## Background
A maker of flying models sells to model shops, school clubs and race groups from a catalogue. Its customers want a ready-built racing quadcopter of the 150 mm class, flown by the live picture from a nose camera. They add their own battery, radio receiver and handset. They race on grass and repair at the field, often with pupils doing the work.

## Goals
- Thrust at least five times the take-off weight on a full four-cell battery.
- Rotors rated for 40,000 rpm under load.
- Camera angle settable at the field from level to at least 35 degrees up.
- The picture channel can be changed at the field with nothing taken off.
- The flight board and the camera can be replaced without soldering.

## Constraints
- 2,000 a year; works cost no more than 140 USD each.
- Rotor axes 150 mm apart on the diagonal, as the class requires.
- No more than 220 g without battery.
- Ready to fly but without battery, it fits a storage tray 230 x 230 mm and 80 mm high.
- Carries a battery of up to 100 g, three or four lithium cells, 11.1 to 16.8 V, with an XT60 plug.
- Flights last about three minutes, with full throttle in bursts of a few seconds.
- A hard landing on one corner puts 100 N upward under a motor. Nothing may stay bent.
- Dry weather, 0 to 35 °C, with dust and cut grass.
- Catalogue spares must fit: circuit boards with M3 holes on a 30.5 mm square, motors with M2 screws on 9 or 12 mm circles, propellers with a 5 mm bore under an M5 nut, M12 x 0.5 lenses, and 5.8 GHz antennas with an SMA thread.

---

## What a race asks of it

At the brief's limits the craft takes off at 220 + 100 = 320 g, or 3.1 N. Five times that is 15.7 N, so each rotor must give 3.9 N in bursts and about 0.8 N in hover. The corner landing sizes the arms. The tray's 80 mm height settles the antenna.

## Four discs round a narrow cage

1. **A square X.** A 150 mm diagonal puts neighbouring rotors 106 mm apart. Propellers of 76 mm leave 30 mm between discs. The cage's corners lie 43 mm from the rotor axes, so the tips pass them by about 5 mm. A 102 mm propeller, with its 51 mm radius, would cut the cage. A 64 mm one loses 29 % of the disc area.

2. **Battery below, electronics above.** On the roof, the battery would cover the way to the transmitter and load the cage. It hangs under the base on two 2 mm rubber pads, held by a 15 mm strap. The twelve stack and cage screws are countersunk 0.1 mm below the face, so no head touches a cell.

3. **Antenna leaning back 65 degrees.** Upright on the same mount, it would reach about 120 mm above the floor. Leaning back between the rear discs, it stays under 70 mm and makes the craft about 206 mm long.

## Arms that come back straight

4. **One 3 mm base plate in 7075-T6.** The weakest section runs through a cage screw hole, 44 mm from the motor axis, with about 12.6 mm of net width. The landing gives 100 x 44 / (12.6 x 3² / 6) = 233 N/mm², or about 250 with the screw's countersink taken off, against a yield of about 500. A 2 mm plate would see at least 520 and stay bent. Carbon laminate is lighter, at 1.6 against 2.8 g/cm³, but the sheet costs more and wears cutters. The specified 190 g does without it, so the cost aim decides for aluminium.

## Turning a propeller at 40,000 rpm

5. **Direct drive.** A gear pair would let a smaller motor run faster, but it adds bearings and open teeth in cut grass. A wound stator 14 mm across and 8 mm tall, at 4,000 rpm/V, turns 59,000 rpm unloaded on 14.8 V, which leaves room for the drop under load. Its torque constant is 60 / (2π x 4,000) = 2.4 mN m/A.

6. **Torque in bursts.** I estimate 36 mN m for the propeller at 40,000 rpm, which is 15 A. The motor gives 24 mN m lasting and 48 mN m at 20 A, so full throttle is burst duty. Torque goes with speed squared, so the lasting limit is about 32,700 rpm. Hover, near 16,000 rpm, takes 6 mN m.

7. **A bell in three pieces.** A 7075-T6 cap carries the propeller and the cooling vents. A mild steel ring carries the flux of twelve magnets. A hardened 2 mm shaft runs in two shielded bearings. The air gap is 0.2 mm, so the cap's bore, spigot and stub are turned in one chucking. Thrust goes through the shaft's clip and a shim to the lower bearing.

8. **Four-blade propellers in glass-filled nylon.** Two turn each way, so their torques cancel. At 4,000 of each hand a year, moulding pays.

## Keeping 20 A parts cool

9. **A speed controller on each arm.** Four in the central stack would share still air inside the cage. On the arms they lie in the propellers' wash. Foam pads lift the 26 x 14 mm boards off the metal, and clear sleeves insulate them. One rotor alone at full throttle could briefly take about 22 A, so each controller must measure its supply current across a resistor and hold it to 20 A. As drawn, nothing measures it yet. The limit would still let a rotor jammed in grass burn its winding, so the controller must also cut off one that stalls.

10. **Solder on the lower board, plugs on the upper.** The power board takes the battery leads and the controllers' supply and signal leads on its upper face. The flight board sits on 4 mm spacers above it and connects by a seven-pin plug, so it lifts out without an iron. A five-pin socket waits for the owner's receiver. A 330 µF capacitor damps surges on the battery leads.

## Camera and cage

11. **Tilt by two screws.** The camera hangs between two milled brackets on one M2 screw a side, both pivot and clamp. A servo would add mass for an angle set once a race. The tips of two side screws, 6.5 mm below the pivot, stop the camera at level and at 40 degrees.

12. **A cage that lifts off whole.** Two 1.5 mm side plates, a folded roof and a folded antenna bracket stand on four feet, held by eight M2 screws from below. The side plates are open at the boards for leads and plugs. A window in the roof lies over the transmitter's channel button.

## Making

- Base: drilled, countersunk and routed from sheet, then tumbled to ease the edges that leads and strap pass.
- Side plates: laser-cut 7075-T6. Roof and antenna bracket: laser-cut and folded 1.2 mm 5052-H32, which bends at a 1.2 mm radius.
- Camera brackets and rear feet: milled 7075-T6.
- Motor bases (6061-T6) and bell caps: turned, then milled. Flux rings: turned from tube. Shafts: turned, hardened and ground.
- Propellers, camera case and camera back: moulded.
- Circuit boards: etched and reflowed. Pads: die-cut.
- Bought: wound stators, magnets, bearings, camera module, lens, transmitter, antenna, connectors and fasteners.
- Leads: 14 AWG from the battery, 20 AWG to the controllers, 22 AWG to the motors.

## Assembly and service

1. Nut the four stack screws into the base, thread the strap and stick on the pads.
2. Build and balance each bell, lower it into its bearings, and fit shim and clip.
3. Screw on the motors. Solder each controller's leads, shrink its sleeve and stick it down.
4. Fit the power board, solder the controller leads to it and tie down the battery leads.
5. Add spacers, the flight board with its transmitter, nuts and plugs.
6. Build the cage on the bench, lower it over the stack and fit its eight screws.
7. Plug in camera and coax, fit the antenna, test each motor's direction, then fit the propellers.

For service the cage comes off the same way.

## Check against the brief

- Thrust: to be tested. About 175 W of shaft power on a 45 cm² disc at 60 % efficiency gives 5 N a rotor, or 20 N against 2.8 N at 290 g: seven times.
- 40,000 rpm: to be tested under load; the torque is within the burst rating.
- Camera angle: met, 0 to 40 degrees.
- Channel change: met, with a thin pin through the roof window.
- Flight board and camera without soldering: met. A motor does need soldering.
- Works cost: not costed, so the 140 USD isn't shown. Parts and labour must be priced at 2,000 a year before release. Aluminium plates and bought stators serve it.
- Diagonal: met, 150 mm.
- Mass: specified at 190 g against 220 g, but not shown; the pieces' masses must be added up and the craft weighed.
- Tray: met, at most about 206 x 182 x 70 mm.
- Battery: its 100 g, voltage and plug type are met. Four rotors at about 18 A draw 72 A through a 60 A plug, but only for seconds. A 100 g battery holds about 1 Ah, so three minutes average 20 A, and the plug heats as at √(20 x 72) = 38 A at most. How warm it gets in a burst is to be tested.
- Burst duty and 35 °C: to be tested. The controllers overheat at full current in still air. A jammed rotor gives no wash, so the stall cut-off must be set to act first.
- Corner landing: met for the base plate, at about 250 N/mm² in its weakest section; motors and boards are to be tested.
- Dust and grass: to be tested. The bearings are shielded, but motors and boards are open.
- Spares: met on every listed interface: M3 at 30.5 mm, M2 slots from the 9 to the 12 mm circle, a 4.96 mm pilot under an M5 thread, M12 x 0.5 in the camera case, and an SMA jack.

Weak spots, all still open:

- There is no switch or fuse; the plug isolates. The radio link disarms the rotors first, and the flight board also stops them if that link fails. A test lead with a resettable fuse goes in the box, for the first plug-in after a repair. Flights stay unfused; the buyer must still be asked about that.
- An arm of an estimated 55 N/mm with 20 g at its end rings near 265 Hz, and hover is 267 Hz. The arms' width or thickness must change until they ring well clear of hover. Balance and gyro filtering must then be proved in flight.
- Only screw friction holds the antenna's angle. Its bracket needs a second screw or a locking tab on each side.

The current limit has yet to be added to the controllers. The stall cut-off and the lost-link stop lie in the boards' programs, which the model doesn't show. All three must pass a test before release. The test lead isn't in the model either; it must be ready by the first delivery.

design.py (build123d, millimetres) builds the pieces and their assembly, and ends with product, the parts list, where each made piece names the folder of its shop programs. Its other words: bodies: what moves as one, the first standing still; joins: how the copies of a body hold; joints: a tree, each at 0 in the pose drawn; holds_by: the pair that keeps a setting, or hand, or load; stops: copies that meet at the end of a range; cables: drawn only; order: each copy with the way it comes from, and how far; show: about six seconds of the product at work; in_place: wound, tied or threaded where it sits; yearly: how many are made in a year; spec: the ratings, loads, sizes and flows of such a product; drives: what moves each axis; tools: tool points with their payload; balances: it walks, flies, swims or balances. Part 1 of 2:

FILE: design.py
"""FPV racing quadcopter, 150 mm class. The nose points to -y; it rests on the heads of its motor screws."""

import functools
import math

from build123d import *


UP = (Align.CENTER, Align.CENTER, Align.MIN)
DOWN = (Align.CENTER, Align.CENTER, Align.MAX)
SIDES = (-1, 1)

# Clearance holes and threads
M2, M2_PITCH, M2_CLEAR = 2, 0.4, 2.2
M25, M25_PITCH, M25_CLEAR = 2.5, 0.45, 2.7
M3, M3_PITCH, M3_CLEAR = 3, 0.5, 3.2
M5, M5_PITCH = 5, 0.8

# Base plate
DIAGONAL = 150
ARM = DIAGONAL / 2
BASE_Z, BASE_T = 2, 3
DECK = BASE_Z + BASE_T
WAIST_X, WAIST_Y, WAIST_FLAT, WAIST_R = 22, 28, 15.5, 14
ARM_HALF, ARM_ROOT, NECK, NECK_R = 5.2, 58, 63, 5
PAD_HALF, PAD_FROM, PAD_TO, PAD_R = 10, 70, 83.5, 5.5
SEAT_CIRCLES, SEAT_RELIEF = (9, 12), 5  # 9 and 12 mm motor seat
STRAP_X, STRAP_SLOT = 15, (2.5, 16)
BASE_WINDOW, BASE_WINDOW_R = 16, 3
TIE_X, TIE_Y, TIE_SLOT = 8.75, 23.3, (2.5, 4.6)  # for the battery leads' cable tie
STACK_HEAD, FOOT_HEAD, HEAD_SUNK = 6.72, 3.8, 0.1  # ISO 10642 M3 and ISO 7046 M2 heads, sunk clear of the battery

# Cage
PIVOT_Y, PIVOT_Z = -23.5, 19
POST_IN, POST_T, POST_W = 14, 2.6, 8
SIDE_IN, SIDE_T = POST_IN + POST_T, 1.5
SIDE_OUT = SIDE_IN + SIDE_T
FOOT_OUT, FOOT_H = 20, 4
FOOT_SCREW, FOOT_SCREW_X, FOOT_SCREW_PITCH = 6, 18, 4.4
STOP_ARM = 6.5  # from the camera's pivot down to the side screw, whose tip ends the tilt
REAR_POST_H, REAR_POST_R, REAR_SCREW_H = 10.2, 2.5, 8  # the screw backs out over the speed controller
LEDGE = DECK + FOOT_H
CAGE_END, LEG_IN = -PIVOT_Y + POST_W / 2, -PIVOT_Y - POST_W / 2
SIDE_KNEE, SIDE_NOSE, SIDE_TAIL, SIDE_HEEL = 23, (-22, 37), (24, 28), 22
ARCH_SPRING, ARCH_FRONT, ARCH_REAR = 17, (-14, 21.5), (12, 18.5)  # opening at the board stack
PIVOT_ACCESS = 4.6

# Top plate and antenna bracket
SHEET_T, BEND_R = 1.2, 1.2
BEND = BEND_R + SHEET_T
ROOF_FRONT, ROOF_SLOPE, ROOF_L = (-20.5, 36), 11, 33.5
ROOF_SCREWS, SCREW_DROP, EAR_R = (20.5, 44), 7.2, 4.4
FLANGE_NOSE, FLANGE_RAKE = 7, 6
WINDOW_HALF, WINDOW_FROM, WINDOW_TO, WINDOW_R = 11.5, 5.5, 26.5, 0.6
LIP_H, RELIEF_W, RELIEF_PAST = 3.6, 1.2, 0.2
CLINCH_HOLE = 4.2  # M2.5 self-clinching nut
ANTENNA_LEAN = 65
BRACKET_PLAY = 0.1  # on each side, between the top plate's flanges
BRACKET_OUT = SIDE_IN - SHEET_T - BRACKET_PLAY
BRACKET_TOP, BRACKET_TOP_HALF, BRACKET_HEM, BRACKET_HEM_HALF = -6.5, 7.5, 9, 11
EAR_FROM, EAR_TO, EAR_HOLE_Y = 0.5, 5.5, -2.3
SMA_HOLE = 6.5  # SMA bulkhead, 1/4-36

# Motor 1408; heights from the arm's upper face
FLANGE_D, FLANGE_T = 17, 2.8
MOTOR_SCREW = 5  # ends inside the flange, clear of the winding
STATOR_D, STATOR_H, STATOR_Z, STATOR_BORE, TEETH = 14, 8, 4.5, 6.6, 9
YOKE_D, TOOTH_W, SHOE_T, SLOT_MOUTH = 8.2, 1.5, 0.6, 1.2
COIL_FROM, COIL_TO, COIL_W, COIL_HEAD = 4.2, 6.1, 2.9, 1
TUBE_D, TUBE_TOP, STATOR_SHOULDER = STATOR_BORE - 0.04, 12.8, 7.6
BEARING_D, BEARING_W, BEARING_FLANGE, BEARING_FLANGE_T, RACE_D = 5, 2.5, 6.2, 0.6, 2.9  # MF52ZZ
BEARING_SEAT, BEARING_POCKET_D, BEARING_POCKET = BEARING_D - 0.01, 6.6, 0.8  # N7, from an undersize reamer
LIGHTENING_D, LIGHTENING_R, LEAD_NOTCH, LEAD_NOTCH_R = 3, 5.9, 5, 6.5
BELL_D, BELL_Z, RING_BORE = 18, 4.1, 16.4
COLLAR_D, COLLAR_T = RACE_D, 0.5  # the cap is pressed up to the shaft's collar, which stands on the upper inner ring
SHIM_D, SHIM_T, END_PLAY = 3, 0.3, 0.1  # the shim is picked in steps of 0.05 to leave this play
CAP_Z = TUBE_TOP + BEARING_FLANGE_T + COLLAR_T
RIM_T, SPIGOT_H, SPIGOT_D, CAP_RECESS = 0.9, 1.2, RING_BORE + 0.06, 14.8
RIM_EDGE, CONE_TOP, SEAT_D, SEAT_Z = 0.4, 15.7, 9, 18
STUB_TOP, STUB_THREAD, STUB_LEAD = 31, 8, 0.5  # M5, long enough to reach through the nut's nylon ring
PILOT_D, PILOT_TOP = M5 - 0.04, STUB_TOP - STUB_THREAD  # centres the propeller in its 5 mm bore
VENTS, VENT_R, VENT_W, VENT_SWEEP = 6, 6, 2.5, 21
MAGNETS, MAGNET_T, MAGNET_H, MAGNET_SWEEP = 12, 1, 8.4, 23
RIB_W, RIB_H, RIB_D = 0.8, 1, RING_BORE - 0.1  # the cap's ribs space the magnets, with 0.1 of play
SHAFT_D, SHAFT_PRESS, SHAFT_FROM, SHAFT_TO = 2, 2.02, -1.6, 22
CLIP_GROOVE, CLIP_T, CLIP_D, GROOVE_W = 1.5, 0.4, 4, 0.45  # DIN 6799 1.5
LOWER_BEARING_Z = BEARING_POCKET - BEARING_FLANGE_T
CLIP_Z = LOWER_BEARING_Z - END_PLAY - SHIM_T - CLIP_T
EDGE = 0.2  # lead-in on small turned pieces

# Propeller, 76 mm, 2.5 inch pitch
BLADES, HUB_D, HUB_H, HUB_BORE, HUB_DRAFT, CAMBER = 4, 10.6, 6.5, 5, 1, 0.025
BLADE_LAND = 0.4  # the edges, and the 0.8 mm tips, are the thinnest that glass-filled nylon fills
# Radius, leading edge (across, high), trailing edge (across, high), thickness
BLADE_ROWS = [
    (3.6, 2.8, 4.9, -2.4, 1.5, 2.2),
    (6.5, 4.5, 5.5, -3.4, 0.8, 2.0),
    (10, 5.9, 5.8, -3.9, 0.4, 1.7),
    (14, 6.6, 5.9, -3.9, 0.5, 1.4),
    (18, 6.8, 5.7, -3.6, 0.7, 1.2),
    (22, 6.5, 5.3, -3.2, 1.1, 1.1),
    (26, 5.9, 5.0, -2.9, 1.6, 1.0),
    (30, 5.0, 4.6, -2.7, 2.0, 0.9),
    (33, 4.1, 4.3, -2.6, 2.2, 0.9),
    (35.5, 3.2, 4.0, -2.5, 2.4, 0.8),
    (37.1, 2.4, 3.8, -2.2, 2.6, 0.8),
    (37.9, 1.6, 3.6, -1.6, 2.8, 0.8),
]
AIRFOIL = [(0, 0), (0.1, 0.55), (0.25, 0.8), (0.5, 0.95), (0.75, 1), (0.9, 0.75), (1, 0)]  # share of the chord, share of the thickness
# The arm's bearing from +x, the rotor's way round (1 anticlockwise from above), the first blade's bearing
ROTORS = [(135, -1, 76), (225, 1, 42), (45, 1, 69), (315, -1, 58)]

# Speed controllers; x runs out along the arm
ESC_L, ESC_W, ESC_T, ESC_R = 26, 14, 1.2, 1
ESC_BELOW, ESC_ABOVE, SLEEVE_T, SLEEVE_L, SLEEVE_TUCK = 1.1, 1.8, 0.15, 24, 0.5
ESC_PAD, PAD_CORNER = (20, 9, 1), 1
ESC_Z = DECK + ESC_PAD[2] + SLEEVE_T + ESC_BELOW
ESC_AT, ESC_SHIFT, ESC_SKEW = 46.5, 1.2, 7  # turned toward the sides, clear of the cage's feet
ESC_END, PHASE_PITCH, ESC_SUPPLY_Y, ESC_SIGNAL_Y = 10.8, 4.3, 4.6, 1  # solder pads

# Board stack, 36 mm boards with M3 on a 30.5 mm square
BOARD, BOARD_R, STACK_PITCH = 36, 2.5, 30.5
NUT_H, SPACER_H, SPACER_D, STACK_SCREW = 1.8, 4, 5.5, 14  # thin nuts under and on the stack
PDB_T, FC_T = 1.6, 1
PDB_Z = DECK + NUT_H
PDB_TOP = PDB_Z + PDB_T
FC_Z = PDB_TOP + SPACER_H
FC_TOP = FC_Z + FC_T
WIRE_NOTCH = (7, 2.5)  # the camera's and the transmitter's leads pass the flight board here
NOTCH_Y = BOARD / 2 - 1.5  # where they pass
PDB_EDGE, PDB_PLUS_Y, PDB_MINUS_Y, BATTERY_PAD = 15.6, 4.8, 9.2, (7.2, 14)
LEAD_PITCH, VIDEO_PADS_Y, HARNESS_PADS_X, THROTTLE_PADS_X = 1.6, 10, 10.6, 16.4
SOCKET_Y, SOCKET_DEEP, SOCKET_H = -2.7, 4.3, 2.9  # JST SH, 1 mm pitch
HARNESS = ("+5V", "GND", "MOTOR4", "MOTOR2", "MOTOR1", "MOTOR3", "VSENSE")  # its leads from front to rear
HARNESS_PINS, RECEIVER_PINS, VTX_PINS = len(HARNESS), 5, 3  # no plug fits another's socket
PLUG_GRIP = 0.04  # small plugs hold by friction
LEAD_SLEEVE, LEAD_SLEEVE_WALL = (5.2, 1.8, 3), 0.5
VTX, VTX_Y, VTX_PAD, VTX_CAN = (18, 16, 1), -2, (16, 7, 3), (17, 10.5, 2.6)
VTX_Z = FC_TOP + VTX_PAD[2]
VTX_SOCKET_X, VTX_COAX, COAX_JACK_D, COAX_JACK_H = -5, (6.5, 5.8), 2, 1.25  # U.FL jack
VTX_SLOT = (1.6, 3.4)  # for the transmitter's cable tie
VTX_SLOT_X = (VTX[0] + VTX_SLOT[0]) / 2 - 0.2
BATTERY_GRIP, BATTERY_GRIP_Y = (22, 10, BASE_Z), 15
STRAP_W, STRAP_T = 15, 0.8
XT60, XT60_PITCH, XT60_Y = (15.6, 16, 8), 7.2, 50
BATTERY_WIRE, TIE_W, TIE_T, TIE_HEAD = 3.5, 2.5, 1, (4, 4.6, 4)  # 14 AWG leads
LEAD_PAD, LEAD_PAD_Y, LEAD_PAD_SQUEEZE = (14, 6, 2), 24, 0.8
BULK_D, BULK_L, BULK_PITCH, BULK_LEG, BULK_Y, BULK_PAD_Y = 8, 11.5, 3.5, 0.6, 18.8, 16  # the capacitor between the battery leads
BULK_Z = DECK + LEAD_PAD[2] - LEAD_PAD_SQUEEZE + BULK_D / 2
TIE_WIRE_X, TIE_WIRE_Z = (BULK_D + BATTERY_WIRE) / 2, DECK + LEAD_PAD[2] + BATTERY_WIRE / 2

# Camera; z runs along the lens from the pivot
TILT, TILT_MAX = 18, 40  # as set, and the end of its travel
CASE_W, CASE_R, CASE_WALL, CASE_RIM, CASE_DRAFT = 25, 2, 1.5, -3.3, 1
DOME_R, DOME_BLEND, DOME_NOSE, NOSE_D, NOSE_FROM = 21, 1.6, 11.5, 15, 7
BOSS_FRONT, LUG_DROP = 3.7, 8
BOSS_HALF = round(STOP_ARM * math.cos(math.radians(TILT_MAX)) - M25 / 2, 2)
INSERT_D, INSERT_L = 3, 3  # M2 threaded insert
CASE_SCREW_AT, CASE_SCREW_D, CASE_SCREW_L, CASE_SCREW_HEAD, CASE_PILOT = 8.7, 1.7, 7, 3.2, 1.4
CASE_BOSS_D, CASE_PILOT_END, CCD_Z, CCD_T, CCD_W = 3.8, 3.5, -2.9, 1, 21.4
CCD_SEAT = CCD_Z + CCD_T
BACK_Z, BACK_T, BACK_HOLE, BACK_WINDOW, CAMERA_SOCKET_Y = -5, 1.4, 1.9, (7.4, 4), 7
CAMERA_PLUG, CAMERA_SOCKET_H = (4.8, 1.8, 3.4), 3  # PicoBlade, 1.25 mm pitch
LENS_THREAD, LENS_PITCH, LENS_FROM = 12, 0.5, 6  # M12 x 0.5 board lens
LENS_D, LENS_HEAD, LENS_FRONT, GLASS_D = 14, 19, 23, 10
LOCK_D, LOCK_H, LOCK_FLUTES = 15.8, 3, 26

# Antenna; z runs along it from the bracket's outer face
SMA_THREAD, SMA_PITCH, SMA_AF, SMA_L, SMA_NUT_H = 6.35, 0.706, 8, 9, 2
SMA_WASHER_D, SMA_WASHER_T = 9.5, 0.5
PLUG_FROM, PLUG_HEX, PLUG_TO = 5, 8, 15
BOOT_D, BOOT_STEP, BOOT_NECK, BOOT_TO = 5.9, 25.5, 4.8, 33.5
BOOT_RING, BOOT_RING_TO = 5.2, 29
STEM_D, HEAD_Z, FERRULE_D, FERRULE_H = 3.8, 80, 4.4, 1.4
LOBES, LOBE_R, LOBE_WIRE, LOBE_RISE, LOBE_SWEEP, HEAD_TURN = 4, 13.8, 0.7, 70, 75, 33
SPOKE_L, SPOKE_W, SPIDER_D = 11.5, 2.3, 7.4
CHANNEL_W, CHANNEL_DEEP, CHANNEL_FROM, CHANNEL_TO = 0.8, 0.7, 4.2, 10.6


def polar(radius, angle):
    return radius * math.cos(math.radians(angle)), radius * math.sin(math.radians(angle))


def outline(corners):
    """A face from corners (x, y) or (x, y, radius)."""
    face = Face(Wire.make_polygon([c[:2] for c in corners]))
    for radius in sorted({c[2] for c in corners if len(c) == 3}):
        vertices = face.vertices()
        face = face.fillet_2d(radius, [min(vertices, key=lambda v: math.dist((v.X, v.Y), c[:2])) for c in corners if c[2:] == (radius,)])
    return face if face.normal_at().Z > 0 else -face


def mirrored(half):
    """The corners of an outline that is symmetric about x = 0."""
    return half + [(-c[0], *c[1:]) for c in reversed(half)]


def turned(profile):
    """A solid of revolution about z from corners (radius, z)."""
    return Solid.revolve(Plane.XZ * outline(profile), 360, Axis.Z)


def hexagon(flats, low, high):
    """A hexagon bar with the corners of both ends chamfered."""
    corner = flats / math.sqrt(3)
    drop = (corner - flats / 2) * math.tan(math.radians(30))
    with BuildPart(mode=Mode.PRIVATE) as bar:
        with BuildSketch(Plane.XY.offset(low)):
            RegularPolygon(corner, 6)
        extrude(amount=high - low)
        add(turned([(0, low), (flats / 2 - 0.1, low), (corner + 0.1, low + drop + 0.1), (corner + 0.1, high - drop - 0.1),
                    (flats / 2 - 0.1, high), (0, high)]), mode=Mode.INTERSECT)
    return bar.part


# ---------------------------------------------------------------- frame

def on_arm(along, across, *radius):
    """A corner on the arm that points to +x, +y; across is positive toward +y."""
    return ((along - across) / math.sqrt(2), (along + across) / math.sqrt(2), *radius)


def base_outline():
    quarter = [(WAIST_X, WAIST_X - ARM_HALF * math.sqrt(2), WAIST_R), on_arm(NECK, -ARM_HALF, NECK_R),
               on_arm(PAD_FROM, -PAD_HALF, PAD_R), on_arm(PAD_TO, -PAD_HALF, PAD_R), on_arm(PAD_TO, PAD_HALF, PAD_R),
               on_arm(PAD_FROM, PAD_HALF, PAD_R), on_arm(NECK, ARM_HALF, NECK_R), on_arm(ARM_ROOT, ARM_HALF, WAIST_R),
               (WAIST_FLAT, WAIST_Y, WAIST_R)]
    return outline(mirrored([(x, -y, r) for x, y, r in reversed(quarter)] + quarter))


MOTOR_AXES = [polar(ARM, bearing) for bearing, _, _ in ROTORS]
STACK_HOLES = [(x * STACK_PITCH / 2, y * STACK_PITCH / 2) for x in SIDES for y in SIDES]
FOOT_HOLES = [(x * FOOT_SCREW_X, y * PIVOT_Y + k * FOOT_SCREW_PITCH / 2) for x in SIDES for y in SIDES for k in SIDES]


def make_base_plate():
    inner, outer = SEAT_CIRCLES
    with BuildPart() as plate:
        with BuildSketch():
            add(base_outline())
            with Locations(*MOTOR_AXES):
                Circle(SEAT_RELIEF / 2, mode=Mode.SUBTRACT)
                with PolarLocations((inner + outer) / 4, 4):
                    SlotCenterToCenter((outer - inner) / 2, M2_CLEAR, mode=Mode.SUBTRACT)
            with GridLocations(2 * STRAP_X, 0, 2, 1):
                SlotOverall(STRAP_SLOT[1], STRAP_SLOT[0], rotation=90, mode=Mode.SUBTRACT)
            with Locations(*[(k * TIE_X, TIE_Y) for k in SIDES]):
                SlotOverall(TIE_SLOT[1], TIE_SLOT[0], rotation=90, mode=Mode.SUBTRACT)
            RectangleRounded(BASE_WINDOW, BASE_WINDOW, BASE_WINDOW_R, mode=Mode.SUBTRACT)
        extrude(amount=BASE_T)
        for holes, clear, head in ((STACK_HOLES, M3_CLEAR, STACK_HEAD), (FOOT_HOLES, M2_CLEAR, FOOT_HEAD)):
            with Locations(*[Location((x, y, 0), (180, 0, 0)) for x, y in holes]):
                CounterSinkHole(clear / 2, head / 2 + HEAD_SUNK, counter_sink_angle=90)
    return plate.part


ROOF = Location((0, *ROOF_FRONT), (-ROOF_SLOPE, 0, 0))
ROOF_HOLES = [((p := (ROOF * Pos(0, along, -SCREW_DROP)).position).Y, p.Z) for along in ROOF_SCREWS]
POST_HOLES = [(PIVOT_Y, PIVOT_Z - STOP_ARM), (-PIVOT_Y, DECK + REAR_SCREW_H)]


def side_outline():
    """Drawn in the product's y and z."""
    return outline([(-CAGE_END, LEDGE, 0.5), (-LEG_IN, LEDGE, 0.5), (-LEG_IN, ARCH_SPRING, 2), (*ARCH_FRONT, 4), (*ARCH_REAR, 4),
                    (LEG_IN, ARCH_SPRING + 0.5, 1.5), (LEG_IN, LEDGE, 0.5), (CAGE_END, LEDGE, 0.5), (CAGE_END, SIDE_HEEL, 4),
                    (*SIDE_TAIL, 3), (*SIDE_NOSE, 1.5), (-CAGE_END, SIDE_KNEE, 6)])


def make_side_plate():
    with BuildPart() as plate:
        extrude(side_outline(), amount=SIDE_T)
        with Locations(*ROOF_HOLES, *POST_HOLES):
            Hole(M25_CLEAR / 2)
        with Locations((PIVOT_Y, PIVOT_Z)):
            Hole(PIVOT_ACCESS / 2)
    return plate.part


def post_outline(height, radius):
    """A post seen from the side: y across, z up."""
    half = POST_W / 2
    with BuildSketch(mode=Mode.PRIVATE) as sketch:
        with BuildLine():
            Polyline((-half, height - radius), (-half, 0), (half, 0), (half, height - radius))
            if radius < half:
                FilletPolyline((half, height - radius), (half, height), (-half, height), (-half, height - radius), radius=radius - 0.01)
            else:
                ThreePointArc((half, height - radius), (0, height), (-half, height - radius))
        make_face()
    return sketch.sketch.face()


def post(height, radius, screw_height):
    """An upright on a foot, whose ledge carries the side plate. x = 0 is its inner face."""
    with BuildPart(mode=Mode.PRIVATE) as body:
        extrude(Plane.YZ * post_outline(height, radius), amount=POST_T, dir=(1, 0, 0))
        Box(FOOT_OUT - POST_IN, POST_W, FOOT_H, align=(Align.MIN, Align.CENTER, Align.MIN))
        with Locations(Plane.YZ * Pos(0, screw_height)):
            Cylinder(M25 / 2, POST_T, align=UP, mode=Mode.SUBTRACT)
        with Locations(*[(FOOT_SCREW_X - POST_IN, k * FOOT_SCREW_PITCH / 2) for k in SIDES]):
            Cylinder(M2 / 2, FOOT_H, align=UP, mode=Mode.SUBTRACT)
    return body.part


PIVOT_H = PIVOT_Z - DECK
CAMERA_POST = (PIVOT_H + POST_W / 2, POST_W / 2, PIVOT_H - STOP_ARM)
REAR_POST = (REAR_POST_H, REAR_POST_R, REAR_SCREW_H)


def make_camera_bracket():
    with BuildPart() as bracket:
        add(post(*CAMERA_POST))
        with Locations(Plane.YZ * Pos(0, PIVOT_H)):
            Hole(M2_CLEAR / 2)
    return bracket.part


def make_rear_foot():
    """Holds the side plate's rear leg down"""
    with BuildPart() as foot:
        add(post(*REAR_POST))
    return foot.part


def bend(length):
    """A quarter bend that starts at the origin, heads to +x and turns down; it runs along +y."""
    section = Face(Wire.make_polygon([(0, 0, 0), (0, length, 0), (0, length, -SHEET_T), (0, 0, -SHEET_T)]))
    return Solid.revolve(section, 90, Axis((0, 0, -BEND), (0, 1, 0)))


def roof_corners():
    """The flat of the roof between its side bends: x across, y back from the front edge."""
    return mirrored([(SIDE_IN - BEND, 0), (SIDE_IN - BEND, ROOF_L)])


def window_corners(lip_end):
    """The roof's window, with a relief at each end of the lip, which reaches forward to lip_end."""
    lip_half, relief_end = WINDOW_HALF - RELIEF_W, WINDOW_TO + BEND + RELIEF_PAST + RELIEF_W / 2
    return mirrored([(WINDOW_HALF, WINDOW_FROM, WINDOW_R), (WINDOW_HALF, relief_end, 0.55), (lip_half, relief_end, 0.55), (lip_half, lip_end)])


def flange_corners():
    """A side flange of the top plate: y back from the front edge, then the depth under the roof."""
    end, low = ROOF_SCREWS[1] + EAR_R, SCREW_DROP + EAR_R
    return [(0, BEND), (0, FLANGE_NOSE, 1.5), (FLANGE_RAKE, low, 2), (end, low, EAR_R - 0.2), (end, SCREW_DROP - EAR_R, EAR_R - 0.2), (ROOF_L, BEND)]


def hanging(corners, holes, outer):
    """A flange whose outer face lies at x = outer; holes are (y, depth, diameter)."""
    with BuildPart(mode=Mode.PRIVATE) as flange:
        with BuildSketch(Plane.YZ.offset(outer)):
            add(outline([(c[0], -c[1], *c[2:]) for c in corners]))
            for y, depth, diameter in holes:
                with Locations((y, -depth)):
                    Circle(diameter / 2, mode=Mode.SUBTRACT)
        extrude(amount=-SHEET_T)
    return flange.part


FLANGE_HOLES = [(ROOF_SCREWS[0], SCREW_DROP, CLINCH_HOLE), (ROOF_SCREWS[1], SCREW_DROP, M25_CLEAR)]


def make_top_plate():
    """z = 0 is the roof's upper face. The window's rear edge is folded down into a lip."""
    lip_half = WINDOW_HALF - RELIEF_W
    with BuildPart() as plate:
        with BuildSketch():
            add(outline(roof_corners()))
            add(outline(window_corners(WINDOW_TO + BEND)), mode=Mode.SUBTRACT)
        extrude(amount=-SHEET_T)
        side = [Pos(SIDE_IN - BEND, 0) * bend(ROOF_L), hanging(flange_corners(), FLANGE_HOLES, SIDE_IN)]
        add(side)
        mirror(side, Plane.YZ)
        add(Location((-lip_half, WINDOW_TO + BEND, 0), (0, 0, -90)) * bend(2 * lip_half))
        with Locations((0, WINDOW_TO + SHEET_T / 2, -BEND)):
            Box(2 * lip_half, SHEET_T, LIP_H - BEND, align=DOWN)
    return plate.part


def web_corners():
    """The antenna bracket's web; the socket's hole is its origin and y runs down it."""
    half = BRACKET_OUT - BEND
    return mirrored([(BRACKET_TOP_HALF, BRACKET_TOP, 1.5), (half, EAR_FROM), (half, EAR_TO), (BRACKET_HEM_HALF, BRACKET_HEM, 1.5)])


def ear_corners():
    """An ear of the antenna bracket: y as on the web, then the depth under its outer face."""
    low, top = SCREW_DROP + EAR_R, EAR_HOLE_Y - EAR_R
    return [(EAR_FROM, BEND), (top, SCREW_DROP - EAR_R + 0.2, EAR_R - 0.3), (top, low, EAR_R - 0.3), (EAR_HOLE_Y + 2.5, low, EAR_R - 0.8),
            (EAR_TO, BEND + 1, 2), (EAR_TO, BEND)]


EAR_HOLES = [(EAR_HOLE_Y, SCREW_DROP, CLINCH_HOLE)]


def make_antenna_bracket():
    with BuildPart() as bracket:
        extrude(outline(web_corners()), amount=-SHEET_T)
        Hole(SMA_HOLE / 2)
        ear = [Pos(BRACKET_OUT - BEND, EAR_FROM) * bend(EAR_TO - EAR_FROM), hanging(ear_corners(), EAR_HOLES, BRACKET_OUT)]
        add(ear)
        mirror(ear, Plane.YZ)
    return bracket.part


def pad(length, width, thickness):
    """A self-adhesive pad, cut from sheet."""
    with BuildPart(mode=Mode.PRIVATE) as piece:
        with BuildSketch():
            RectangleRounded(length, width, PAD_CORNER)
        extrude(amount=thickness)
    return piece.part


def make_controller_pad():
    return pad(*ESC_PAD)


def make_transmitter_pad():
    return pad(*VTX_PAD)


def make_lead_pad():
    return pad(*LEAD_PAD)


def make_battery_pad():
    return pad(*BATTERY_GRIP)


# ---------------------------------------------------------------- motor and propeller

MOTOR_SCREWS = [polar(SEAT_CIRCLES[1] / 2, 45 + 90 * k) for k in range(4)]
LIGHTENING_HOLES = [polar(LIGHTENING_R, angle) for angle in (-90, 0, 90)]


def notch_outline():
    with BuildSketch(mode=Mode.PRIVATE) as sketch:
        with Locations((-LEAD_NOTCH_R - LEAD_NOTCH / 2, 0)):
            SlotCenterToCenter(LEAD_NOTCH, LEAD_NOTCH)
    return sketch.sketch.face()


def make_motor_base():
    """The leads leave by the notch toward -x. One reamed bore carries both flanged bearings."""
    bore = BEARING_SEAT / 2
    with BuildPart() as base:
        add(turned([(bore, BEARING_POCKET + EDGE), (bore + EDGE, BEARING_POCKET), (BEARING_POCKET_D / 2, BEARING_POCKET), (BEARING_POCKET_D / 2, 0),
                    (FLANGE_D / 2, 0), (FLANGE_D / 2, FLANGE_T - EDGE), (FLANGE_D / 2 - EDGE, FLANGE_T), (STATOR_SHOULDER / 2, FLANGE_T),
                    (STATOR_SHOULDER / 2, STATOR_Z), (TUBE_D / 2, STATOR_Z), (TUBE_D / 2, TUBE_TOP - EDGE), (TUBE_D / 2 - EDGE, TUBE_TOP),
                    (bore + EDGE, TUBE_TOP), (bore, TUBE_TOP - EDGE)]))
        with Locations(*MOTOR_SCREWS):
            Hole(M2 / 2)
        with Locations(*LIGHTENING_HOLES):
            Hole(LIGHTENING_D / 2)
        extrude(notch_outline(), amount=FLANGE_T, mode=Mode.SUBTRACT)
    return base.part


def vent_outline():
    with BuildSketch(mode=Mode.PRIVATE) as sketch:
        SlotArc(Edge.make_circle(VENT_R, start_angle=-VENT_SWEEP / 2, end_angle=VENT_SWEEP / 2), VENT_W)
    return sketch.sketch.face()


def make_bell_cap():
    """The bell's vented top, with the propeller's seat and its M5 stub, and a rib between each two magnets."""
    seat, rim, bore = CAP_Z - SPIGOT_H, CAP_Z + RIM_T, SHAFT_D / 2
    with BuildPart() as cap:
        add(turned([(bore, CAP_Z + EDGE), (bore + EDGE, CAP_Z), (CAP_RECESS / 2, CAP_Z), (CAP_RECESS / 2, seat), (RIB_D / 2, seat),
                    (SPIGOT_D / 2, seat + EDGE), (SPIGOT_D / 2, CAP_Z), (BELL_D / 2, CAP_Z), (BELL_D / 2, rim - RIM_EDGE),
                    (BELL_D / 2 - RIM_EDGE, rim), (SEAT_D / 2, CONE_TOP), (SEAT_D / 2, SEAT_Z), (PILOT_D / 2, SEAT_Z),
                    (PILOT_D / 2, PILOT_TOP - EDGE), (M5 / 2, PILOT_TOP), (M5 / 2, STUB_TOP - STUB_LEAD), (M5 / 2 - STUB_LEAD, STUB_TOP),
                    (bore + EDGE, STUB_TOP), (bore, STUB_TOP - EDGE)]))
        with BuildSketch(Plane.XY.offset(seat)):
            with PolarLocations(0, MAGNETS):
                Rectangle(BELL_D / 2, RIB_W, align=(Align.MIN, Align.CENTER))
            Circle(RIB_D / 2, mode=Mode.INTERSECT)
            Circle(CAP_RECESS / 2, mode=Mode.SUBTRACT)
        extrude(amount=-RIB_H)
        with BuildSketch(Plane.XY.offset(CAP_Z)):
            with PolarLocations(0, VENTS):
                add(vent_outline())
        extrude(amount=CONE_TOP - CAP_Z, mode=Mode.SUBTRACT)
    return cap.part


def make_flux_ring():
    with BuildPart() as ring:
        with BuildSketch(Plane.XY.offset(BELL_Z)):
            Circle(BELL_D / 2)
            Circle(RING_BORE / 2, mode=Mode.SUBTRACT)
        extrude(amount=CAP_Z - BELL_Z)
        chamfer(ring.edges().filter_by(GeomType.CIRCLE).group_by(SortBy.RADIUS)[-1], EDGE)
    return ring.part


def make_motor_shaft():
    """Its collar stops the cap and sets the end play with the clip's groove, whatever the press"""
    r, press, groove = SHAFT_D / 2, SHAFT_PRESS / 2, CLIP_GROOVE / 2
    with BuildPart() as shaft:
        add(turned([(0, SHAFT_FROM), (r - EDGE, SHAFT_FROM), (r, SHAFT_FROM + EDGE), (r, CLIP_Z), (groove, CLIP_Z), (groove, CLIP_Z + GROOVE_W),
                    (r, CLIP_Z + GROOVE_W), (r, CAP_Z - COLLAR_T), (COLLAR_D / 2, CAP_Z - COLLAR_T), (COLLAR_D / 2, CAP_Z), (press, CAP_Z),
                    (press, SHAFT_TO - EDGE), (press - EDGE, SHAFT_TO), (0, SHAFT_TO)]))
    return shaft.part


def camber_point(row, share):
    """A point of a blade's mean line, share of the way from the trailing to the leading edge."""
    radius, lead_y, lead_z, trail_y, trail_z, _ = row
    arch = 4 * CAMBER * (lead_y - trail_y) * share * (1 - share)
    return Vector(radius, trail_y + share * (lead_y - trail_y), trail_z + share * (lead_z - trail_z) + arch)


def blade_section(row):
    upper, lower = ([camber_point(row, share) + Vector(0, 0, side * (BLADE_LAND + full * (row[5] - BLADE_LAND)) / 2) for share, full in AIRFOIL]
                    for side in (1, -1))
    shares = [share for share, _ in AIRFOIL]
    return Wire([Edge.make_spline(upper, parameters=shares), Edge.make_line(upper[-1], lower[-1]),
                 Edge.make_spline(lower, parameters=shares), Edge.make_line(lower[0], upper[0])])


@functools.cache
def make_propeller_ccw():
    """Turns anticlockwise from above. The hub has draft both ways from its middle."""
    end = HUB_D / 2 - HUB_H / 2 * math.tan(math.radians(HUB_DRAFT))
    blade = Solid.make_loft([blade_section(row) for row in BLADE_ROWS])
    with BuildPart() as propeller:
        add(turned([(0, 0), (end, 0), (HUB_D / 2, HUB_H / 2), (end, HUB_H), (0, HUB_H)]).rotate(Axis.Z, 45))
        with PolarLocations(0, BLADES):
            add(blade)
        Hole(HUB_BORE / 2)
    return propeller.part


def make_propeller_cw():
    return mirror(make_propeller_ccw(), Plane.XZ)


# ---------------------------------------------------------------- boards

def make_speed_controller():
    with BuildPart() as board:
        with BuildSketch():
            RectangleRounded(ESC_L, ESC_W, ESC_R)
        extrude(amount=ESC_T)
    return board.part


def make_power_board():
    with BuildPart() as board:
        with BuildSketch():
            RectangleRounded(BOARD, BOARD, BOARD_R)
        extrude(amount=PDB_T)
        with Locations(*STACK_HOLES):
            Hole(M3_CLEAR / 2)
    return board.part


def make_flight_board():
    edge, (notch, deep) = BOARD / 2, WIRE_NOTCH
    front = [(notch / 2, deep - edge, 1), (notch / 2, -edge, 1), (edge, -edge, BOARD_R)]
    with BuildPart() as board:
        with BuildSketch():
            add(outline(mirrored(front + [(x, -y, r) for x, y, r in reversed(front)])))
            with Locations(*[(k * VTX_SLOT_X, VTX_Y) for k in SIDES]):
                RectangleRounded(*VTX_SLOT, 0.5, mode=Mode.SUBTRACT)
        extrude(amount=FC_T)
        with Locations(*STACK_HOLES):
            Hole(M3_CLEAR / 2)
    return board.part


# ---------------------------------------------------------------- camera

CASE_SCREWS = [(x * CASE_SCREW_AT, y * CASE_SCREW_AT) for x in SIDES for y in SIDES]


@functools.cache
def domed_box(inset, low):
    """The case's outer form, or with inset the room in it: a drafted square that runs into a dome."""
    centre = DOME_NOSE - math.sqrt(DOME_R ** 2 - (NOSE_D / 2) ** 2)
    with BuildPart(mode=Mode.PRIVATE) as form:
        with BuildSketch(Plane.XY.offset(low)):
            RectangleRounded(CASE_W - 2 * inset, CASE_W - 2 * inset, CASE_R - inset / 2)
        extrude(amount=DOME_NOSE - inset - low, taper=CASE_DRAFT)
        with Locations((0, 0, centre)):
            Sphere(DOME_R - inset, mode=Mode.INTERSECT)
        if not inset:
            fillet(form.faces().filter_by(GeomType.SPHERE).edges().filter_by(lambda e: all(math.hypot((e @ t).X, (e @ t).Y) > NOSE_D / 2 + 1 for t in (0, 1))),
                   DOME_BLEND)
    return form.part


def boss_corners():
    """A side boss in y and z. The side screw's tip meets its lug when the camera is level."""
    return [(BOSS_HALF, CASE_RIM), (BOSS_HALF, BOSS_FRONT, 2), (-LUG_DROP, BOSS_FRONT, 1), (-LUG_DROP, M25 / 2), (-BOSS_HALF, M25 / 2), (-BOSS_HALF, CASE_RIM)]


@functools.cache
def case_room():
    """The hollow of the case, less the lens's collar and the four corner bosses that seat the board."""
    reach = CASE_W / 2 - CASE_SCREW_AT + CASE_BOSS_D / 2
    with BuildPart(mode=Mode.PRIVATE) as room:
        add(domed_box(CASE_WALL, CASE_RIM))
        with BuildSketch(Plane.XY.offset(NOSE_FROM)):
            Circle(NOSE_D / 2)
        extrude(amount=DOME_NOSE - NOSE_FROM, taper=-CASE_DRAFT, mode=Mode.SUBTRACT)
        with BuildSketch(Plane.XY.offset(CCD_SEAT)):
            with GridLocations(CASE_W, CASE_W, 2, 2):
                RectangleRounded(2 * reach, 2 * reach, CASE_BOSS_D / 2)
        extrude(amount=DOME_NOSE - CCD_SEAT, taper=-CASE_DRAFT, mode=Mode.SUBTRACT)
    return room.part


def pilot_hole():
    deep = CASE_PILOT_END - CCD_SEAT
    return Solid.make_cone(CASE_PILOT / 2, CASE_PILOT / 2 - deep * math.tan(math.radians(CASE_DRAFT)), deep)


@functools.cache
def make_camera_case():
    with BuildPart() as case:
        add(domed_box(0, CASE_RIM))
        boss = extrude(Plane.YZ.offset(POST_IN) * outline(boss_corners()), amount=INSERT_L - CASE_WALL / 2, dir=(-1, 0, 0))
        mirror(boss, Plane.YZ)
        add(case_room(), mode=Mode.SUBTRACT)
        Hole(LENS_THREAD / 2)
        Cylinder(INSERT_D / 2, 2 * POST_IN, rotation=(0, 90, 0), mode=Mode.SUBTRACT)
        with Locations(*[(x, y, CCD_SEAT) for x, y in CASE_SCREWS]):
            add(pilot_hole(), mode=Mode.SUBTRACT)
    return case.part


def make_pivot_insert():
    """Knurled, and moulded into the case; the knurl is left off"""
    return tube(INSERT_D, M2, -INSERT_L, 0)


@functools.cache
def make_camera_back():
    """Its posts clamp the camera board in the case, and its side lugs meet the side screws' tips at full tilt"""
    inner = BACK_Z + BACK_T
    with BuildPart() as back:
        with BuildSketch(Plane.XY.offset(inner)):
            RectangleRounded(CASE_W, CASE_W, CASE_R)
            Rectangle(2 * POST_IN - 0.4, 2 * BOSS_HALF)
            with Locations((0, CAMERA_SOCKET_Y)):
                RectangleRounded(*BACK_WINDOW, 0.5, mode=Mode.SUBTRACT)
        extrude(amount=-BACK_T)
        with Locations(*[(x, y, inner) for x, y in CASE_SCREWS]):
            Cylinder(CASE_BOSS_D / 2, CCD_Z - inner, align=UP)
        with Locations(*[Location((x, y, BACK_Z), (180, 0, 0)) for x, y in CASE_SCREWS]):
            CounterSinkHole(BACK_HOLE / 2, CASE_SCREW_HEAD / 2, counter_sink_angle=90)
    return back.part


# ---------------------------------------------------------------- bought parts, to their catalogue sizes

def recess(thread, drive):
    """drive: "cross", or the hexagon socket's size."""
    with BuildSketch(mode=Mode.PRIVATE) as sketch:
        if drive == "cross":
            Rectangle(thread, thread / 4)
            Rectangle(thread / 4, thread)
        else:
            RegularPolygon(drive / 2, 6, major_radius=False)
    return sketch.sketch.face()


def screw(thread, length, head, drive):
    """head: its corners (radius, z)."""
    top, tip = head[-1][1], 0.12 * thread
    with BuildPart(mode=Mode.PRIVATE) as part:
        add(turned([(0, -length), (thread / 2 - tip, -length), (thread / 2, tip - length), (thread / 2, 0), *head, (0, top)]))
        extrude(Pos(0, 0, top) * recess(thread, drive), amount=-0.55 * top, mode=Mode.SUBTRACT)
    return part.part


def pan_screw(thread, length):
    """ISO 7045"""
    radius, high = thread, {M2: 1.6, M25: 2.1}[thread]
    return screw(thread, length, [(radius, 0), (radius, 0.65 * high, 0.5), (0.58 * radius, high)], "cross")


def cap_screw(length):
    """ISO 4762 M2"""
    return screw(M2, length, [(1.9, 0), (1.9, 1.8), (1.7, 2)], 1.5)


def countersunk_screw(thread, length, head, drive):
    """z = 0 is the top of its head."""
    r, tip = thread / 2, 0.12 * thread
    with BuildPart(mode=Mode.PRIVATE) as part:
        add(turned([(0, -length), (r - tip, -length), (r, tip - length), (r, r - head / 2), (head / 2, 0), (0, 0)]))
        extrude(recess(thread, drive), amount=-0.7 * (head / 2 - r), mode=Mode.SUBTRACT)
    return part.part


def make_case_screw():
    """Countersunk screw for plastics; z = 0 is the top of its head."""
    r, head = CASE_SCREW_D / 2, CASE_SCREW_HEAD / 2
    with BuildPart() as part:
        add(turned([(0, -CASE_SCREW_L), (0.4, -CASE_SCREW_L), (r, 0.8 - CASE_SCREW_L), (r, r - head), (head, 0), (0, 0)]))
        Box(1.7, 0.4, 0.5, align=DOWN, mode=Mode.SUBTRACT)
        Box(0.4, 1.7, 0.5, align=DOWN, mode=Mode.SUBTRACT)
    return part.part


def tube(outer, bore, low, high):
    return turned([(bore / 2, low), (outer / 2, low), (outer / 2, high), (bore / 2, high)])


def nut(flats, bore, high):
    with BuildPart(mode=Mode.PRIVATE) as part:
        add(hexagon(flats, 0, high))
        Hole(bore / 2)
    return part.part


def make_clinch_nut():
    return turned([(M25 / 2, -0.9), (CLINCH_HOLE / 2, -0.9), (CLINCH_HOLE / 2, 0), (3.15, 0), (3.15, 1.5), (M25 / 2, 1.5)])


def make_propeller_nut():
    """Low M5 lock nut as sold for propellers: flange, hexagon, and the collar that holds the nylon ring."""
    with BuildPart() as part:
        add(hexagon(8, 0.5, 4.8))
        add(turned([(0, 0), (5.4, 0), (5.4, 0.8, 0.3), (3.8, 1.7), (3.8, 6.6, 0.6), (2.9, 6.6), (2.9, 6), (0, 6)]))
        Hole(M5 / 2)
    return part.part


def make_bearing_outer():
    """With its shields; the flange lies on z = 0."""
    return turned([(RACE_D / 2 + 0.05, 0.15), (2.1, 0.15), (2.1, 0), (BEARING_FLANGE / 2, 0), (BEARING_FLANGE / 2, BEARING_FLANGE_T),
                   (BEARING_D / 2, BEARING_FLANGE_T), (BEARING_D / 2, BEARING_W), (2.1, BEARING_W), (2.1, BEARING_W - 0.15),
                   (RACE_D / 2 + 0.05, BEARING_W - 0.15)])


def make_clip():
    with BuildPart() as clip:
        with BuildSketch():
            Circle(CLIP_D / 2)
            Circle(CLIP_GROOVE / 2, mode=Mode.SUBTRACT)
            Polygon((0, -0.6), (CLIP_D / 2, -0.8), (CLIP_D / 2, 0.8), (0, 0.6), align=None, mode=Mode.SUBTRACT)
        extrude(amount=CLIP_T)
    return clip.part


def make_stator_core():
    with BuildPart() as core:
        with BuildSketch(Plane.XY.offset(STATOR_Z)):
            Circle(STATOR_D / 2)
            Circle(STATOR_D / 2 - SHOE_T, mode=Mode.SUBTRACT)
            with PolarLocations(STATOR_D / 2, TEETH, start_angle=180 / TEETH):
                Rectangle(4 * SHOE_T, SLOT_MOUTH, mode=Mode.SUBTRACT)
            with PolarLocations(0, TEETH):
                Rectangle(STATOR_D / 2 - SHOE_T / 2, TOOTH_W, align=(Align.MIN, Align.CENTER))
            Circle(YOKE_D / 2)
        extrude(amount=STATOR_H)
        with Locations(Location((0, 0, STATOR_Z), (180, 0, 0))):
            CounterSinkHole(STATOR_BORE / 2, STATOR_BORE / 2 + EDGE, counter_sink_angle=90)
    return core.part


def make_winding():
    """A coil on each tooth, and the ring of links between them."""
    with BuildPart() as winding:
        with BuildSketch(Plane.YZ.offset(COIL_FROM)) as turns:
            with Locations((0, STATOR_Z + STATOR_H / 2)):
                RectangleRounded(COIL_W, STATOR_H + 2 * COIL_HEAD, COIL_HEAD)
                Rectangle(TOOTH_W, STATOR_H, mode=Mode.SUBTRACT)
        coil = extrude(amount=COIL_TO - COIL_FROM, mode=Mode.PRIVATE)
        with PolarLocations(0, TEETH):
            add(coil)
        add(tube(2 * COIL_FROM + 1.4, 2 * COIL_FROM + 0.4, STATOR_Z - 0.8, STATOR_Z - 0.3))
    return winding.part


def make_magnet():
    outer, top = RING_BORE / 2, CAP_Z - SPIGOT_H
    section = outline([(outer - MAGNET_T, top - MAGNET_H), (outer, top - MAGNET_H), (outer, top), (outer - MAGNET_T, top)])
    return Solid.revolve(Plane.XZ * section, MAGNET_SWEEP, Axis.Z)


def make_sleeve():
    """Clear heat-shrink sleeve, drawn tight over the board's edges and the parts on both faces."""
    def section(grow):
        half, low, high = ESC_W / 2 + grow, -ESC_BELOW - grow, ESC_T + ESC_ABOVE + grow
        return outline(mirrored([(half - SLEEVE_TUCK, low, 0.3 + grow), (half, 0), (half, ESC_T), (half - SLEEVE_TUCK, high, 0.5 + grow)]))

    with BuildPart() as sleeve:
        with BuildSketch(Plane.YZ):
            add(section(SLEEVE_T))
            add(section(0), mode=Mode.SUBTRACT)
        extrude(amount=SLEEVE_L / 2, both=True)
    return sleeve.part


def socket(pins):
    """Side-entry socket; its mouth is at x = 0 and faces +x."""
    with BuildPart(mode=Mode.PRIVATE) as part:
        Box(SOCKET_DEEP, pins + 2, SOCKET_H, align=(Align.MAX, Align.CENTER, Align.MIN))
        with Locations((0, 0, SOCKET_H / 2)):
            Box(3, pins + 0.6, 1.8, align=(Align.MAX, Align.CENTER, Align.CENTER), mode=Mode.SUBTRACT)
    return part.part


def plug(pins):
    with BuildPart(mode=Mode.PRIVATE) as part:
        with Locations((0, 0, SOCKET_H / 2)):
            Box(3, pins + 0.6 + PLUG_GRIP, 1.8, align=(Align.MAX, Align.CENTER, Align.CENTER))
            Box(2, pins + 1, 2.6, align=(Align.MIN, Align.CENTER, Align.CENTER))
    return part.part


VTX_SOCKET = Location((VTX_SOCKET_X, VTX[1] / 2, VTX[2]), (0, 0, 90))


def make_transmitter():
    """Its board, with the socket, the channel button and the coax jack in a row behind the can."""
    with BuildPart() as board:
        Box(*VTX, align=UP)
        add(VTX_SOCKET * socket(VTX_PINS))
        with Locations((1, VTX_COAX[1], VTX[2])):
            Box(3.5, 3, 1.6, align=UP)
        with Locations((*VTX_COAX, VTX[2])):
            Cylinder(COAX_JACK_D / 2, COAX_JACK_H, align=UP)
    return board.part


def make_transmitter_can():
    with BuildPart() as can:
        with Locations((0, (VTX_CAN[1] - VTX[1]) / 2 + 0.5, VTX[2])):
            Box(*VTX_CAN, align=UP)
        fillet(can.edges().group_by(Axis.Z)[-1], 0.4)
    return can.part


def make_coax_plug():
    """U.FL plug; its cable leaves toward +y."""
    with BuildPart() as part:
        Cylinder(1.5, 2.2, align=UP)
        with Locations((0, 1.1, 1.1)):
            Box(2, 2.2, 2)
        Cylinder((COAX_JACK_D - PLUG_GRIP) / 2, COAX_JACK_H, align=UP, mode=Mode.SUBTRACT)
    return part.part


def make_bulk_capacitor():
    """Lying along +y, with the crimp round its can and both legs bent down onto the power board."""
    r, low = BULK_D / 2, PDB_TOP + BULK_LEG / 2 - BULK_Z
    with BuildPart() as part:
        add(turned([(0, 0), (r, 0, 0.4), (r, 1.2), (r - 0.4, 1.8), (r, 2.4), (r, BULK_L, 0.5), (0, BULK_L)]).rotate(Axis.X, -90))
        for k in SIDES:
            with BuildLine(Plane.YZ.offset(k * BULK_PITCH / 2)) as leg:
                FilletPolyline((0.5, 0), (-0.6, 0), (-1.8, low), (BULK_PAD_Y - BULK_Y - 1, low), radius=0.6)
            with BuildSketch(Plane.XZ.offset(-0.5)):
                with Locations((k * BULK_PITCH / 2, 0)):
                    Circle(BULK_LEG / 2)
            sweep(path=leg.wire())
    return part.part


def make_strap():
    """Through both slots, with its ends laid over each other; the length that goes round the battery is left off"""
    x, t = STRAP_X, STRAP_T
    upper, lower = BASE_Z - t, BASE_Z - 2 * t - 0.05
    left, right, top = -x - t / 2, x + t / 2, DECK + t
    with BuildPart() as strap:
        extrude(Plane.XZ * outline([(left, upper, t), (x - 2 * t, upper), (x - 2 * t, BASE_Z), (left + t, BASE_Z), (left + t, DECK),
                                    (right - t, DECK), (right - t, lower + t), (-x - 5, lower + t), (-x - 5, lower), (right, lower, t),
                                    (right, top, t), (left, top, t)]), amount=STRAP_W / 2, both=True)
    return strap.part


def cable_tie(half, head_z):
    """A closed tie in x and z round half a bundle's outline, with its head on the +x side."""
    with BuildPart(mode=Mode.PRIVATE) as tie:
        with BuildSketch(Plane.XZ):
            bundle = outline(mirrored(half))
            add(Face(bundle.outer_wire().offset_2d(TIE_T), [bundle.outer_wire()]))
        extrude(amount=TIE_W / 2, both=True)
        with Locations((half[0][0], 0, head_z)):
            Box(*TIE_HEAD, align=(Align.MIN, Align.CENTER, Align.MIN))
    return tie.part


def make_lead_tie():
    """Through the base and over the capacitor and both battery leads, which it holds down on their pad."""
    big, small, fall = BULK_D / 2, BATTERY_WIRE / 2, BULK_Z - TIE_WIRE_Z
    turn = math.acos((big - small) / math.hypot(TIE_WIRE_X, fall)) - math.atan2(fall, TIE_WIRE_X)
    side = TIE_WIRE_X + small
    return cable_tie([(side, BASE_Z), (side, TIE_WIRE_Z + small * math.tan(turn / 2), small),
                      (big * math.tan(math.pi / 4 - turn / 2), BULK_Z + big, big - 0.5)], DECK + TIE_T)


def make_transmitter_tie():
    """Through the flight board and over the transmitter's can."""
    return cable_tie([(VTX[0] / 2, FC_Z), (VTX[0] / 2, VTX_Z + VTX[2] + VTX_CAN[2], 1)], VTX_Z)


def make_battery_plug():
    """XT60; its mouth faces +y. The bevelled side, at -x, is minus, and the square side is plus."""
    width, length, high = XT60

    def shell(inset):
        half, low, top = width / 2 - inset, inset, high - inset
        return outline([(half, low), (2.5 - half, low), (-half, low + 2.4), (-half, top - 2.4), (2.5 - half, top), (half, top)])

    with BuildPart() as part:
        extrude(Plane.XZ * shell(0), amount=length / 2, both=True)
        extrude(Plane.XZ * shell(0.7), amount=length / 2, dir=(0, 1, 0), mode=Mode.SUBTRACT)
        with Locations(*[(k * XT60_PITCH / 2, 0, high / 2) for k in SIDES]):
            Cylinder(1.75, length - 2, rotation=(90, 0, 0))
    return part.part


def make_camera_board():
    """With the CCD in front and the socket behind."""
    with BuildPart() as board:
        with BuildSketch(Plane.XY.offset(CCD_Z)):
            RectangleRounded(CCD_W, CCD_W, CASE_R)
            with Locations(*CASE_SCREWS):
                Circle(BACK_HOLE / 2, mode=Mode.SUBTRACT)
        extrude(amount=CCD_T)
        with Locations((0, 0, CCD_SEAT)):
            Box(11, 11, 2.6, align=UP)
        with Locations((0, CAMERA_SOCKET_Y, CCD_Z)):
            Box(BACK_WINDOW[0] - 0.8, BACK_WINDOW[1] - 0.8, CAMERA_SOCKET_H, align=DOWN)
            Box(CAMERA_PLUG[0] - PLUG_GRIP, CAMERA_PLUG[1], CAMERA_SOCKET_H, align=DOWN, mode=Mode.SUBTRACT)
    return board.part


def make_camera_plug():
    with BuildPart() as part:
        with Locations((0, CAMERA_SOCKET_Y, CCD_Z)):
            Box(*CAMERA_PLUG, align=DOWN)
    return part.part

def make_lead_sleeve():
    """Grips the camera's three leads where they leave the power board, so that tilting doesn't pull at their solder joints."""
    width, depth, high = LEAD_SLEEVE
    with BuildPart() as sleeve:
        with BuildSketch():
            SlotOverall(width, depth)
            SlotOverall(width - 2 * LEAD_SLEEVE_WALL, depth - 2 * LEAD_SLEEVE_WALL, mode=Mode.SUBTRACT)
        extrude(amount=high)
    return sleeve.part


def make_lens():
    r, head = LENS_THREAD / 2, LENS_D / 2
    return turned([(0, LENS_FROM), (r, LENS_FROM), (r, LENS_HEAD), (head, LENS_HEAD), (head, LENS_FRONT - 0.3), (head - 0.3, LENS_FRONT),
                   (GLASS_D / 2, LENS_FRONT), (GLASS_D / 2, LENS_FRONT - 1.5), (0, LENS_FRONT - 1.5)])


def make_lens_glass():
    low, edge = LENS_FRONT - 1.5, LENS_FRONT - 0.8
    with BuildPart() as glass:
        with BuildSketch(Plane.XZ):
            with BuildLine():
                Polyline((0, LENS_FRONT + 0.2), (0, low), (GLASS_D / 2, low), (GLASS_D / 2, edge))
                TangentArc((0, LENS_FRONT + 0.2), (GLASS_D / 2, edge), tangent=(1, 0))
            make_face()
        revolve(axis=Axis.Z)
    return glass.part


def make_lock_ring():
    with BuildPart() as ring:
        add(tube(LOCK_D, LENS_THREAD, DOME_NOSE, DOME_NOSE + LOCK_H))
        with Locations((0, 0, DOME_NOSE + 0.6)):
            with PolarLocations(LOCK_D / 2, LOCK_FLUTES):
                Cylinder(0.55, LOCK_H, align=UP, mode=Mode.SUBTRACT)
    return ring.part


SMA_TAIL = -SHEET_T - SMA_NUT_H - 3.5


def make_antenna_socket():
    """SMA bulkhead jack: its hexagon bears under the bracket."""
    with BuildPart() as jack:
        add(hexagon(SMA_AF, -SHEET_T - SMA_NUT_H, -SHEET_T))
        add(hexagon(4.8, SMA_TAIL, -SHEET_T - 1))
        add(turned([(0, -SHEET_T), (SMA_THREAD / 2, -SHEET_T), (SMA_THREAD / 2, SMA_L), (0, SMA_L)]))
    return jack.part


def make_antenna_plug():
    with BuildPart() as part:
        add(hexagon(SMA_AF, PLUG_HEX, PLUG_TO))
        add(turned([(0, PLUG_FROM), (3.6, PLUG_FROM), (3.85, PLUG_FROM + 0.3), (3.85, PLUG_HEX + 1), (0, PLUG_HEX + 1)]))
        Cylinder(SMA_THREAD / 2, SMA_L, align=UP, mode=Mode.SUBTRACT)
    return part.part


def make_antenna_boot():
    return turned([(STEM_D / 2, PLUG_TO), (BOOT_D / 2, PLUG_TO), (BOOT_D / 2, BOOT_STEP - 1, 2), (BOOT_RING / 2, BOOT_STEP + 0.5, 2),
                   (BOOT_RING / 2, BOOT_RING_TO - 0.4), (BOOT_NECK / 2, BOOT_RING_TO), (BOOT_NECK / 2, BOOT_TO, 0.3), (STEM_D / 2, BOOT_TO)])


def make_antenna_stem():
    return turned([(0, PLUG_TO), (STEM_D / 2, PLUG_TO), (STEM_D / 2, HEAD_Z - SPOKE_W / 2), (0, HEAD_Z - SPOKE_W / 2)])


def make_antenna_ferrule():
    """The soldered collar between the stem and the head."""
    top = HEAD_Z - SPOKE_W / 2
    return turned([(STEM_D / 2, top - FERRULE_H), (FERRULE_D / 2, top - FERRULE_H, 0.2), (FERRULE_D / 2, top), (STEM_D / 2, top)])


LOBE_UP = Rot(0, 0, LOBE_SWEEP) * Rot(0, -LOBE_RISE, 0)


def make_antenna_spider():
    """The moulded support: a flat and a rising spoke for each lobe, each with a channel for its wire. z = 0 is the plane of the flat ones."""
    with BuildPart() as spider:
        add(turned([(0, -SPOKE_W / 2), (SPIDER_D / 2, -SPOKE_W / 2), (SPIDER_D / 2, SPOKE_W / 2 + 0.3), (1.5, 4), (0, 4)]))
        spoke = Box(SPOKE_L - 2, SPOKE_W, SPOKE_W - 0.1, align=(Align.MIN, Align.CENTER, Align.CENTER), mode=Mode.PRIVATE)
        channel = Box(CHANNEL_TO - CHANNEL_FROM, CHANNEL_W, 2 * CHANNEL_DEEP, align=(Align.MIN, Align.CENTER, Align.CENTER), mode=Mode.PRIVATE)
        spoke = Pos(2, 0) * spoke.fillet(0.5, spoke.edges()) - Pos(CHANNEL_FROM, 0, -SPOKE_W / 2) * channel
        with PolarLocations(0, LOBES):
            add([spoke, LOBE_UP * spoke])
    return spider.part


def make_antenna_lobe():
    """The bare part of one wire lobe: out of a flat spoke, round an arc, and into a rising one."""
    start, end = Vector(1, 0, 0), (LOBE_UP * Pos(1, 0, 0)).position
    middle, knee = (start + end).normalized(), 1.2
    lean_in, lean_out = ((middle - leg * middle.dot(leg)).normalized() for leg in (start, end))
    first, last = start * (LOBE_R - knee), end * (LOBE_R - knee)
    with BuildPart() as lobe:
        with BuildLine() as path:
            Line(start * SPOKE_L, first)
            rise = TangentArc(first, start * (LOBE_R - 0.1) + lean_in * knee * 1.1, tangent=start)
            fall = TangentArc(last, end * (LOBE_R - 0.1) + lean_out * knee * 1.1, tangent=end)
            TangentArc(rise @ 1, fall @ 1, tangent=rise % 1)
            Line(last, end * SPOKE_L)
        with BuildSketch(Plane.YZ.offset(SPOKE_L)):
            Circle(LOBE_WIRE / 2)
        sweep(path=path.wire())
    return lobe.part


# ---------------------------------------------------------------- places

def facing(side, x, y, z):
    """A screw's place, with its head toward that side."""
    return Location((side * x, y, z), (0, 90 * side, 0))


def from_below(x, y):
    return Location((x, y, BASE_Z + HEAD_SUNK), (180, 0, 0))


def controller_place(bearing):
    way = 1 if bearing % 180 > 90 else -1
    return Rot(0, 0, bearing) * Location((ESC_AT, way * ESC_SHIFT, ESC_Z), (0, 0, -way * ESC_SKEW))


MOTORS = [Location((*axis, DECK), (0, 0, bearing)) for axis, (bearing, _, _) in zip(MOTOR_AXES, ROTORS)]
BELLS = [Location((*axis, DECK), (0, 0, blade)) for axis, (_, _, blade) in zip(MOTOR_AXES, ROTORS)]
BEARINGS = [motor * place for motor in MOTORS for place in (Pos(0, 0, LOWER_BEARING_Z), Location((0, 0, CAP_Z - COLLAR_T), (180, 0, 0)))]
CONTROLLERS = [controller_place(bearing) for bearing, _, _ in ROTORS]
CAMERA = Location((0, PIVOT_Y, PIVOT_Z), (90 - TILT, 0, 0))
ANTENNA = Location((0, *ROOF_HOLES[1]), (-ANTENNA_LEAN, 0, 0)) * Pos(0, -EAR_HOLE_Y, SCREW_DROP)
HEAD = ANTENNA * Location((0, 0, HEAD_Z), (0, 0, HEAD_TURN))
RECEIVER_SOCKET, HARNESS_SOCKET = (Location((side * BOARD / 2, SOCKET_Y, FC_TOP), (0, 0, 90 - 90 * side)) for side in SIDES)
TRANSMITTER = Location((0, VTX_Y, VTX_Z))
COAX_JACK = TRANSMITTER * Pos(*VTX_COAX, VTX[2])


# ---------------------------------------------------------------- wiring

POWER_WIRE, PHASE_WIRE, SIGNAL_WIRE, COAX = 1.8, 1.5, 0.8, 1.8  # 20, 22 and 30 AWG, and RG178
RED, BLACK, WHITE, YELLOW = "#e8402a rubber", "black rubber", "white rubber", "yellow rubber"


def at(place, x, y, z):
    return tuple((place * Pos(x, y, z)).position)


def lead(diameter, finish, points, on_camera=0):
    """A lead through points on the frame; the first on_camera of them move with the camera."""
    points = [Vector(p) for p in points]
    ways = [(points[min(k + 1, len(points) - 1)] - p).normalized() + (p - points[max(k - 1, 0)]).normalized() if 0 < k < len(points) - 1
            else points[max(k, 1)] - points[max(k, 1) - 1] for k, p in enumerate(points)]
    return {"d": diameter, "finish": finish,
            "through": [["camera" if k < on_camera else "frame", [round(v, 2) for v in p], [round(v, 3) for v in way.normalized()]]
                        for k, (p, way) in enumerate(zip(points, ways))]}
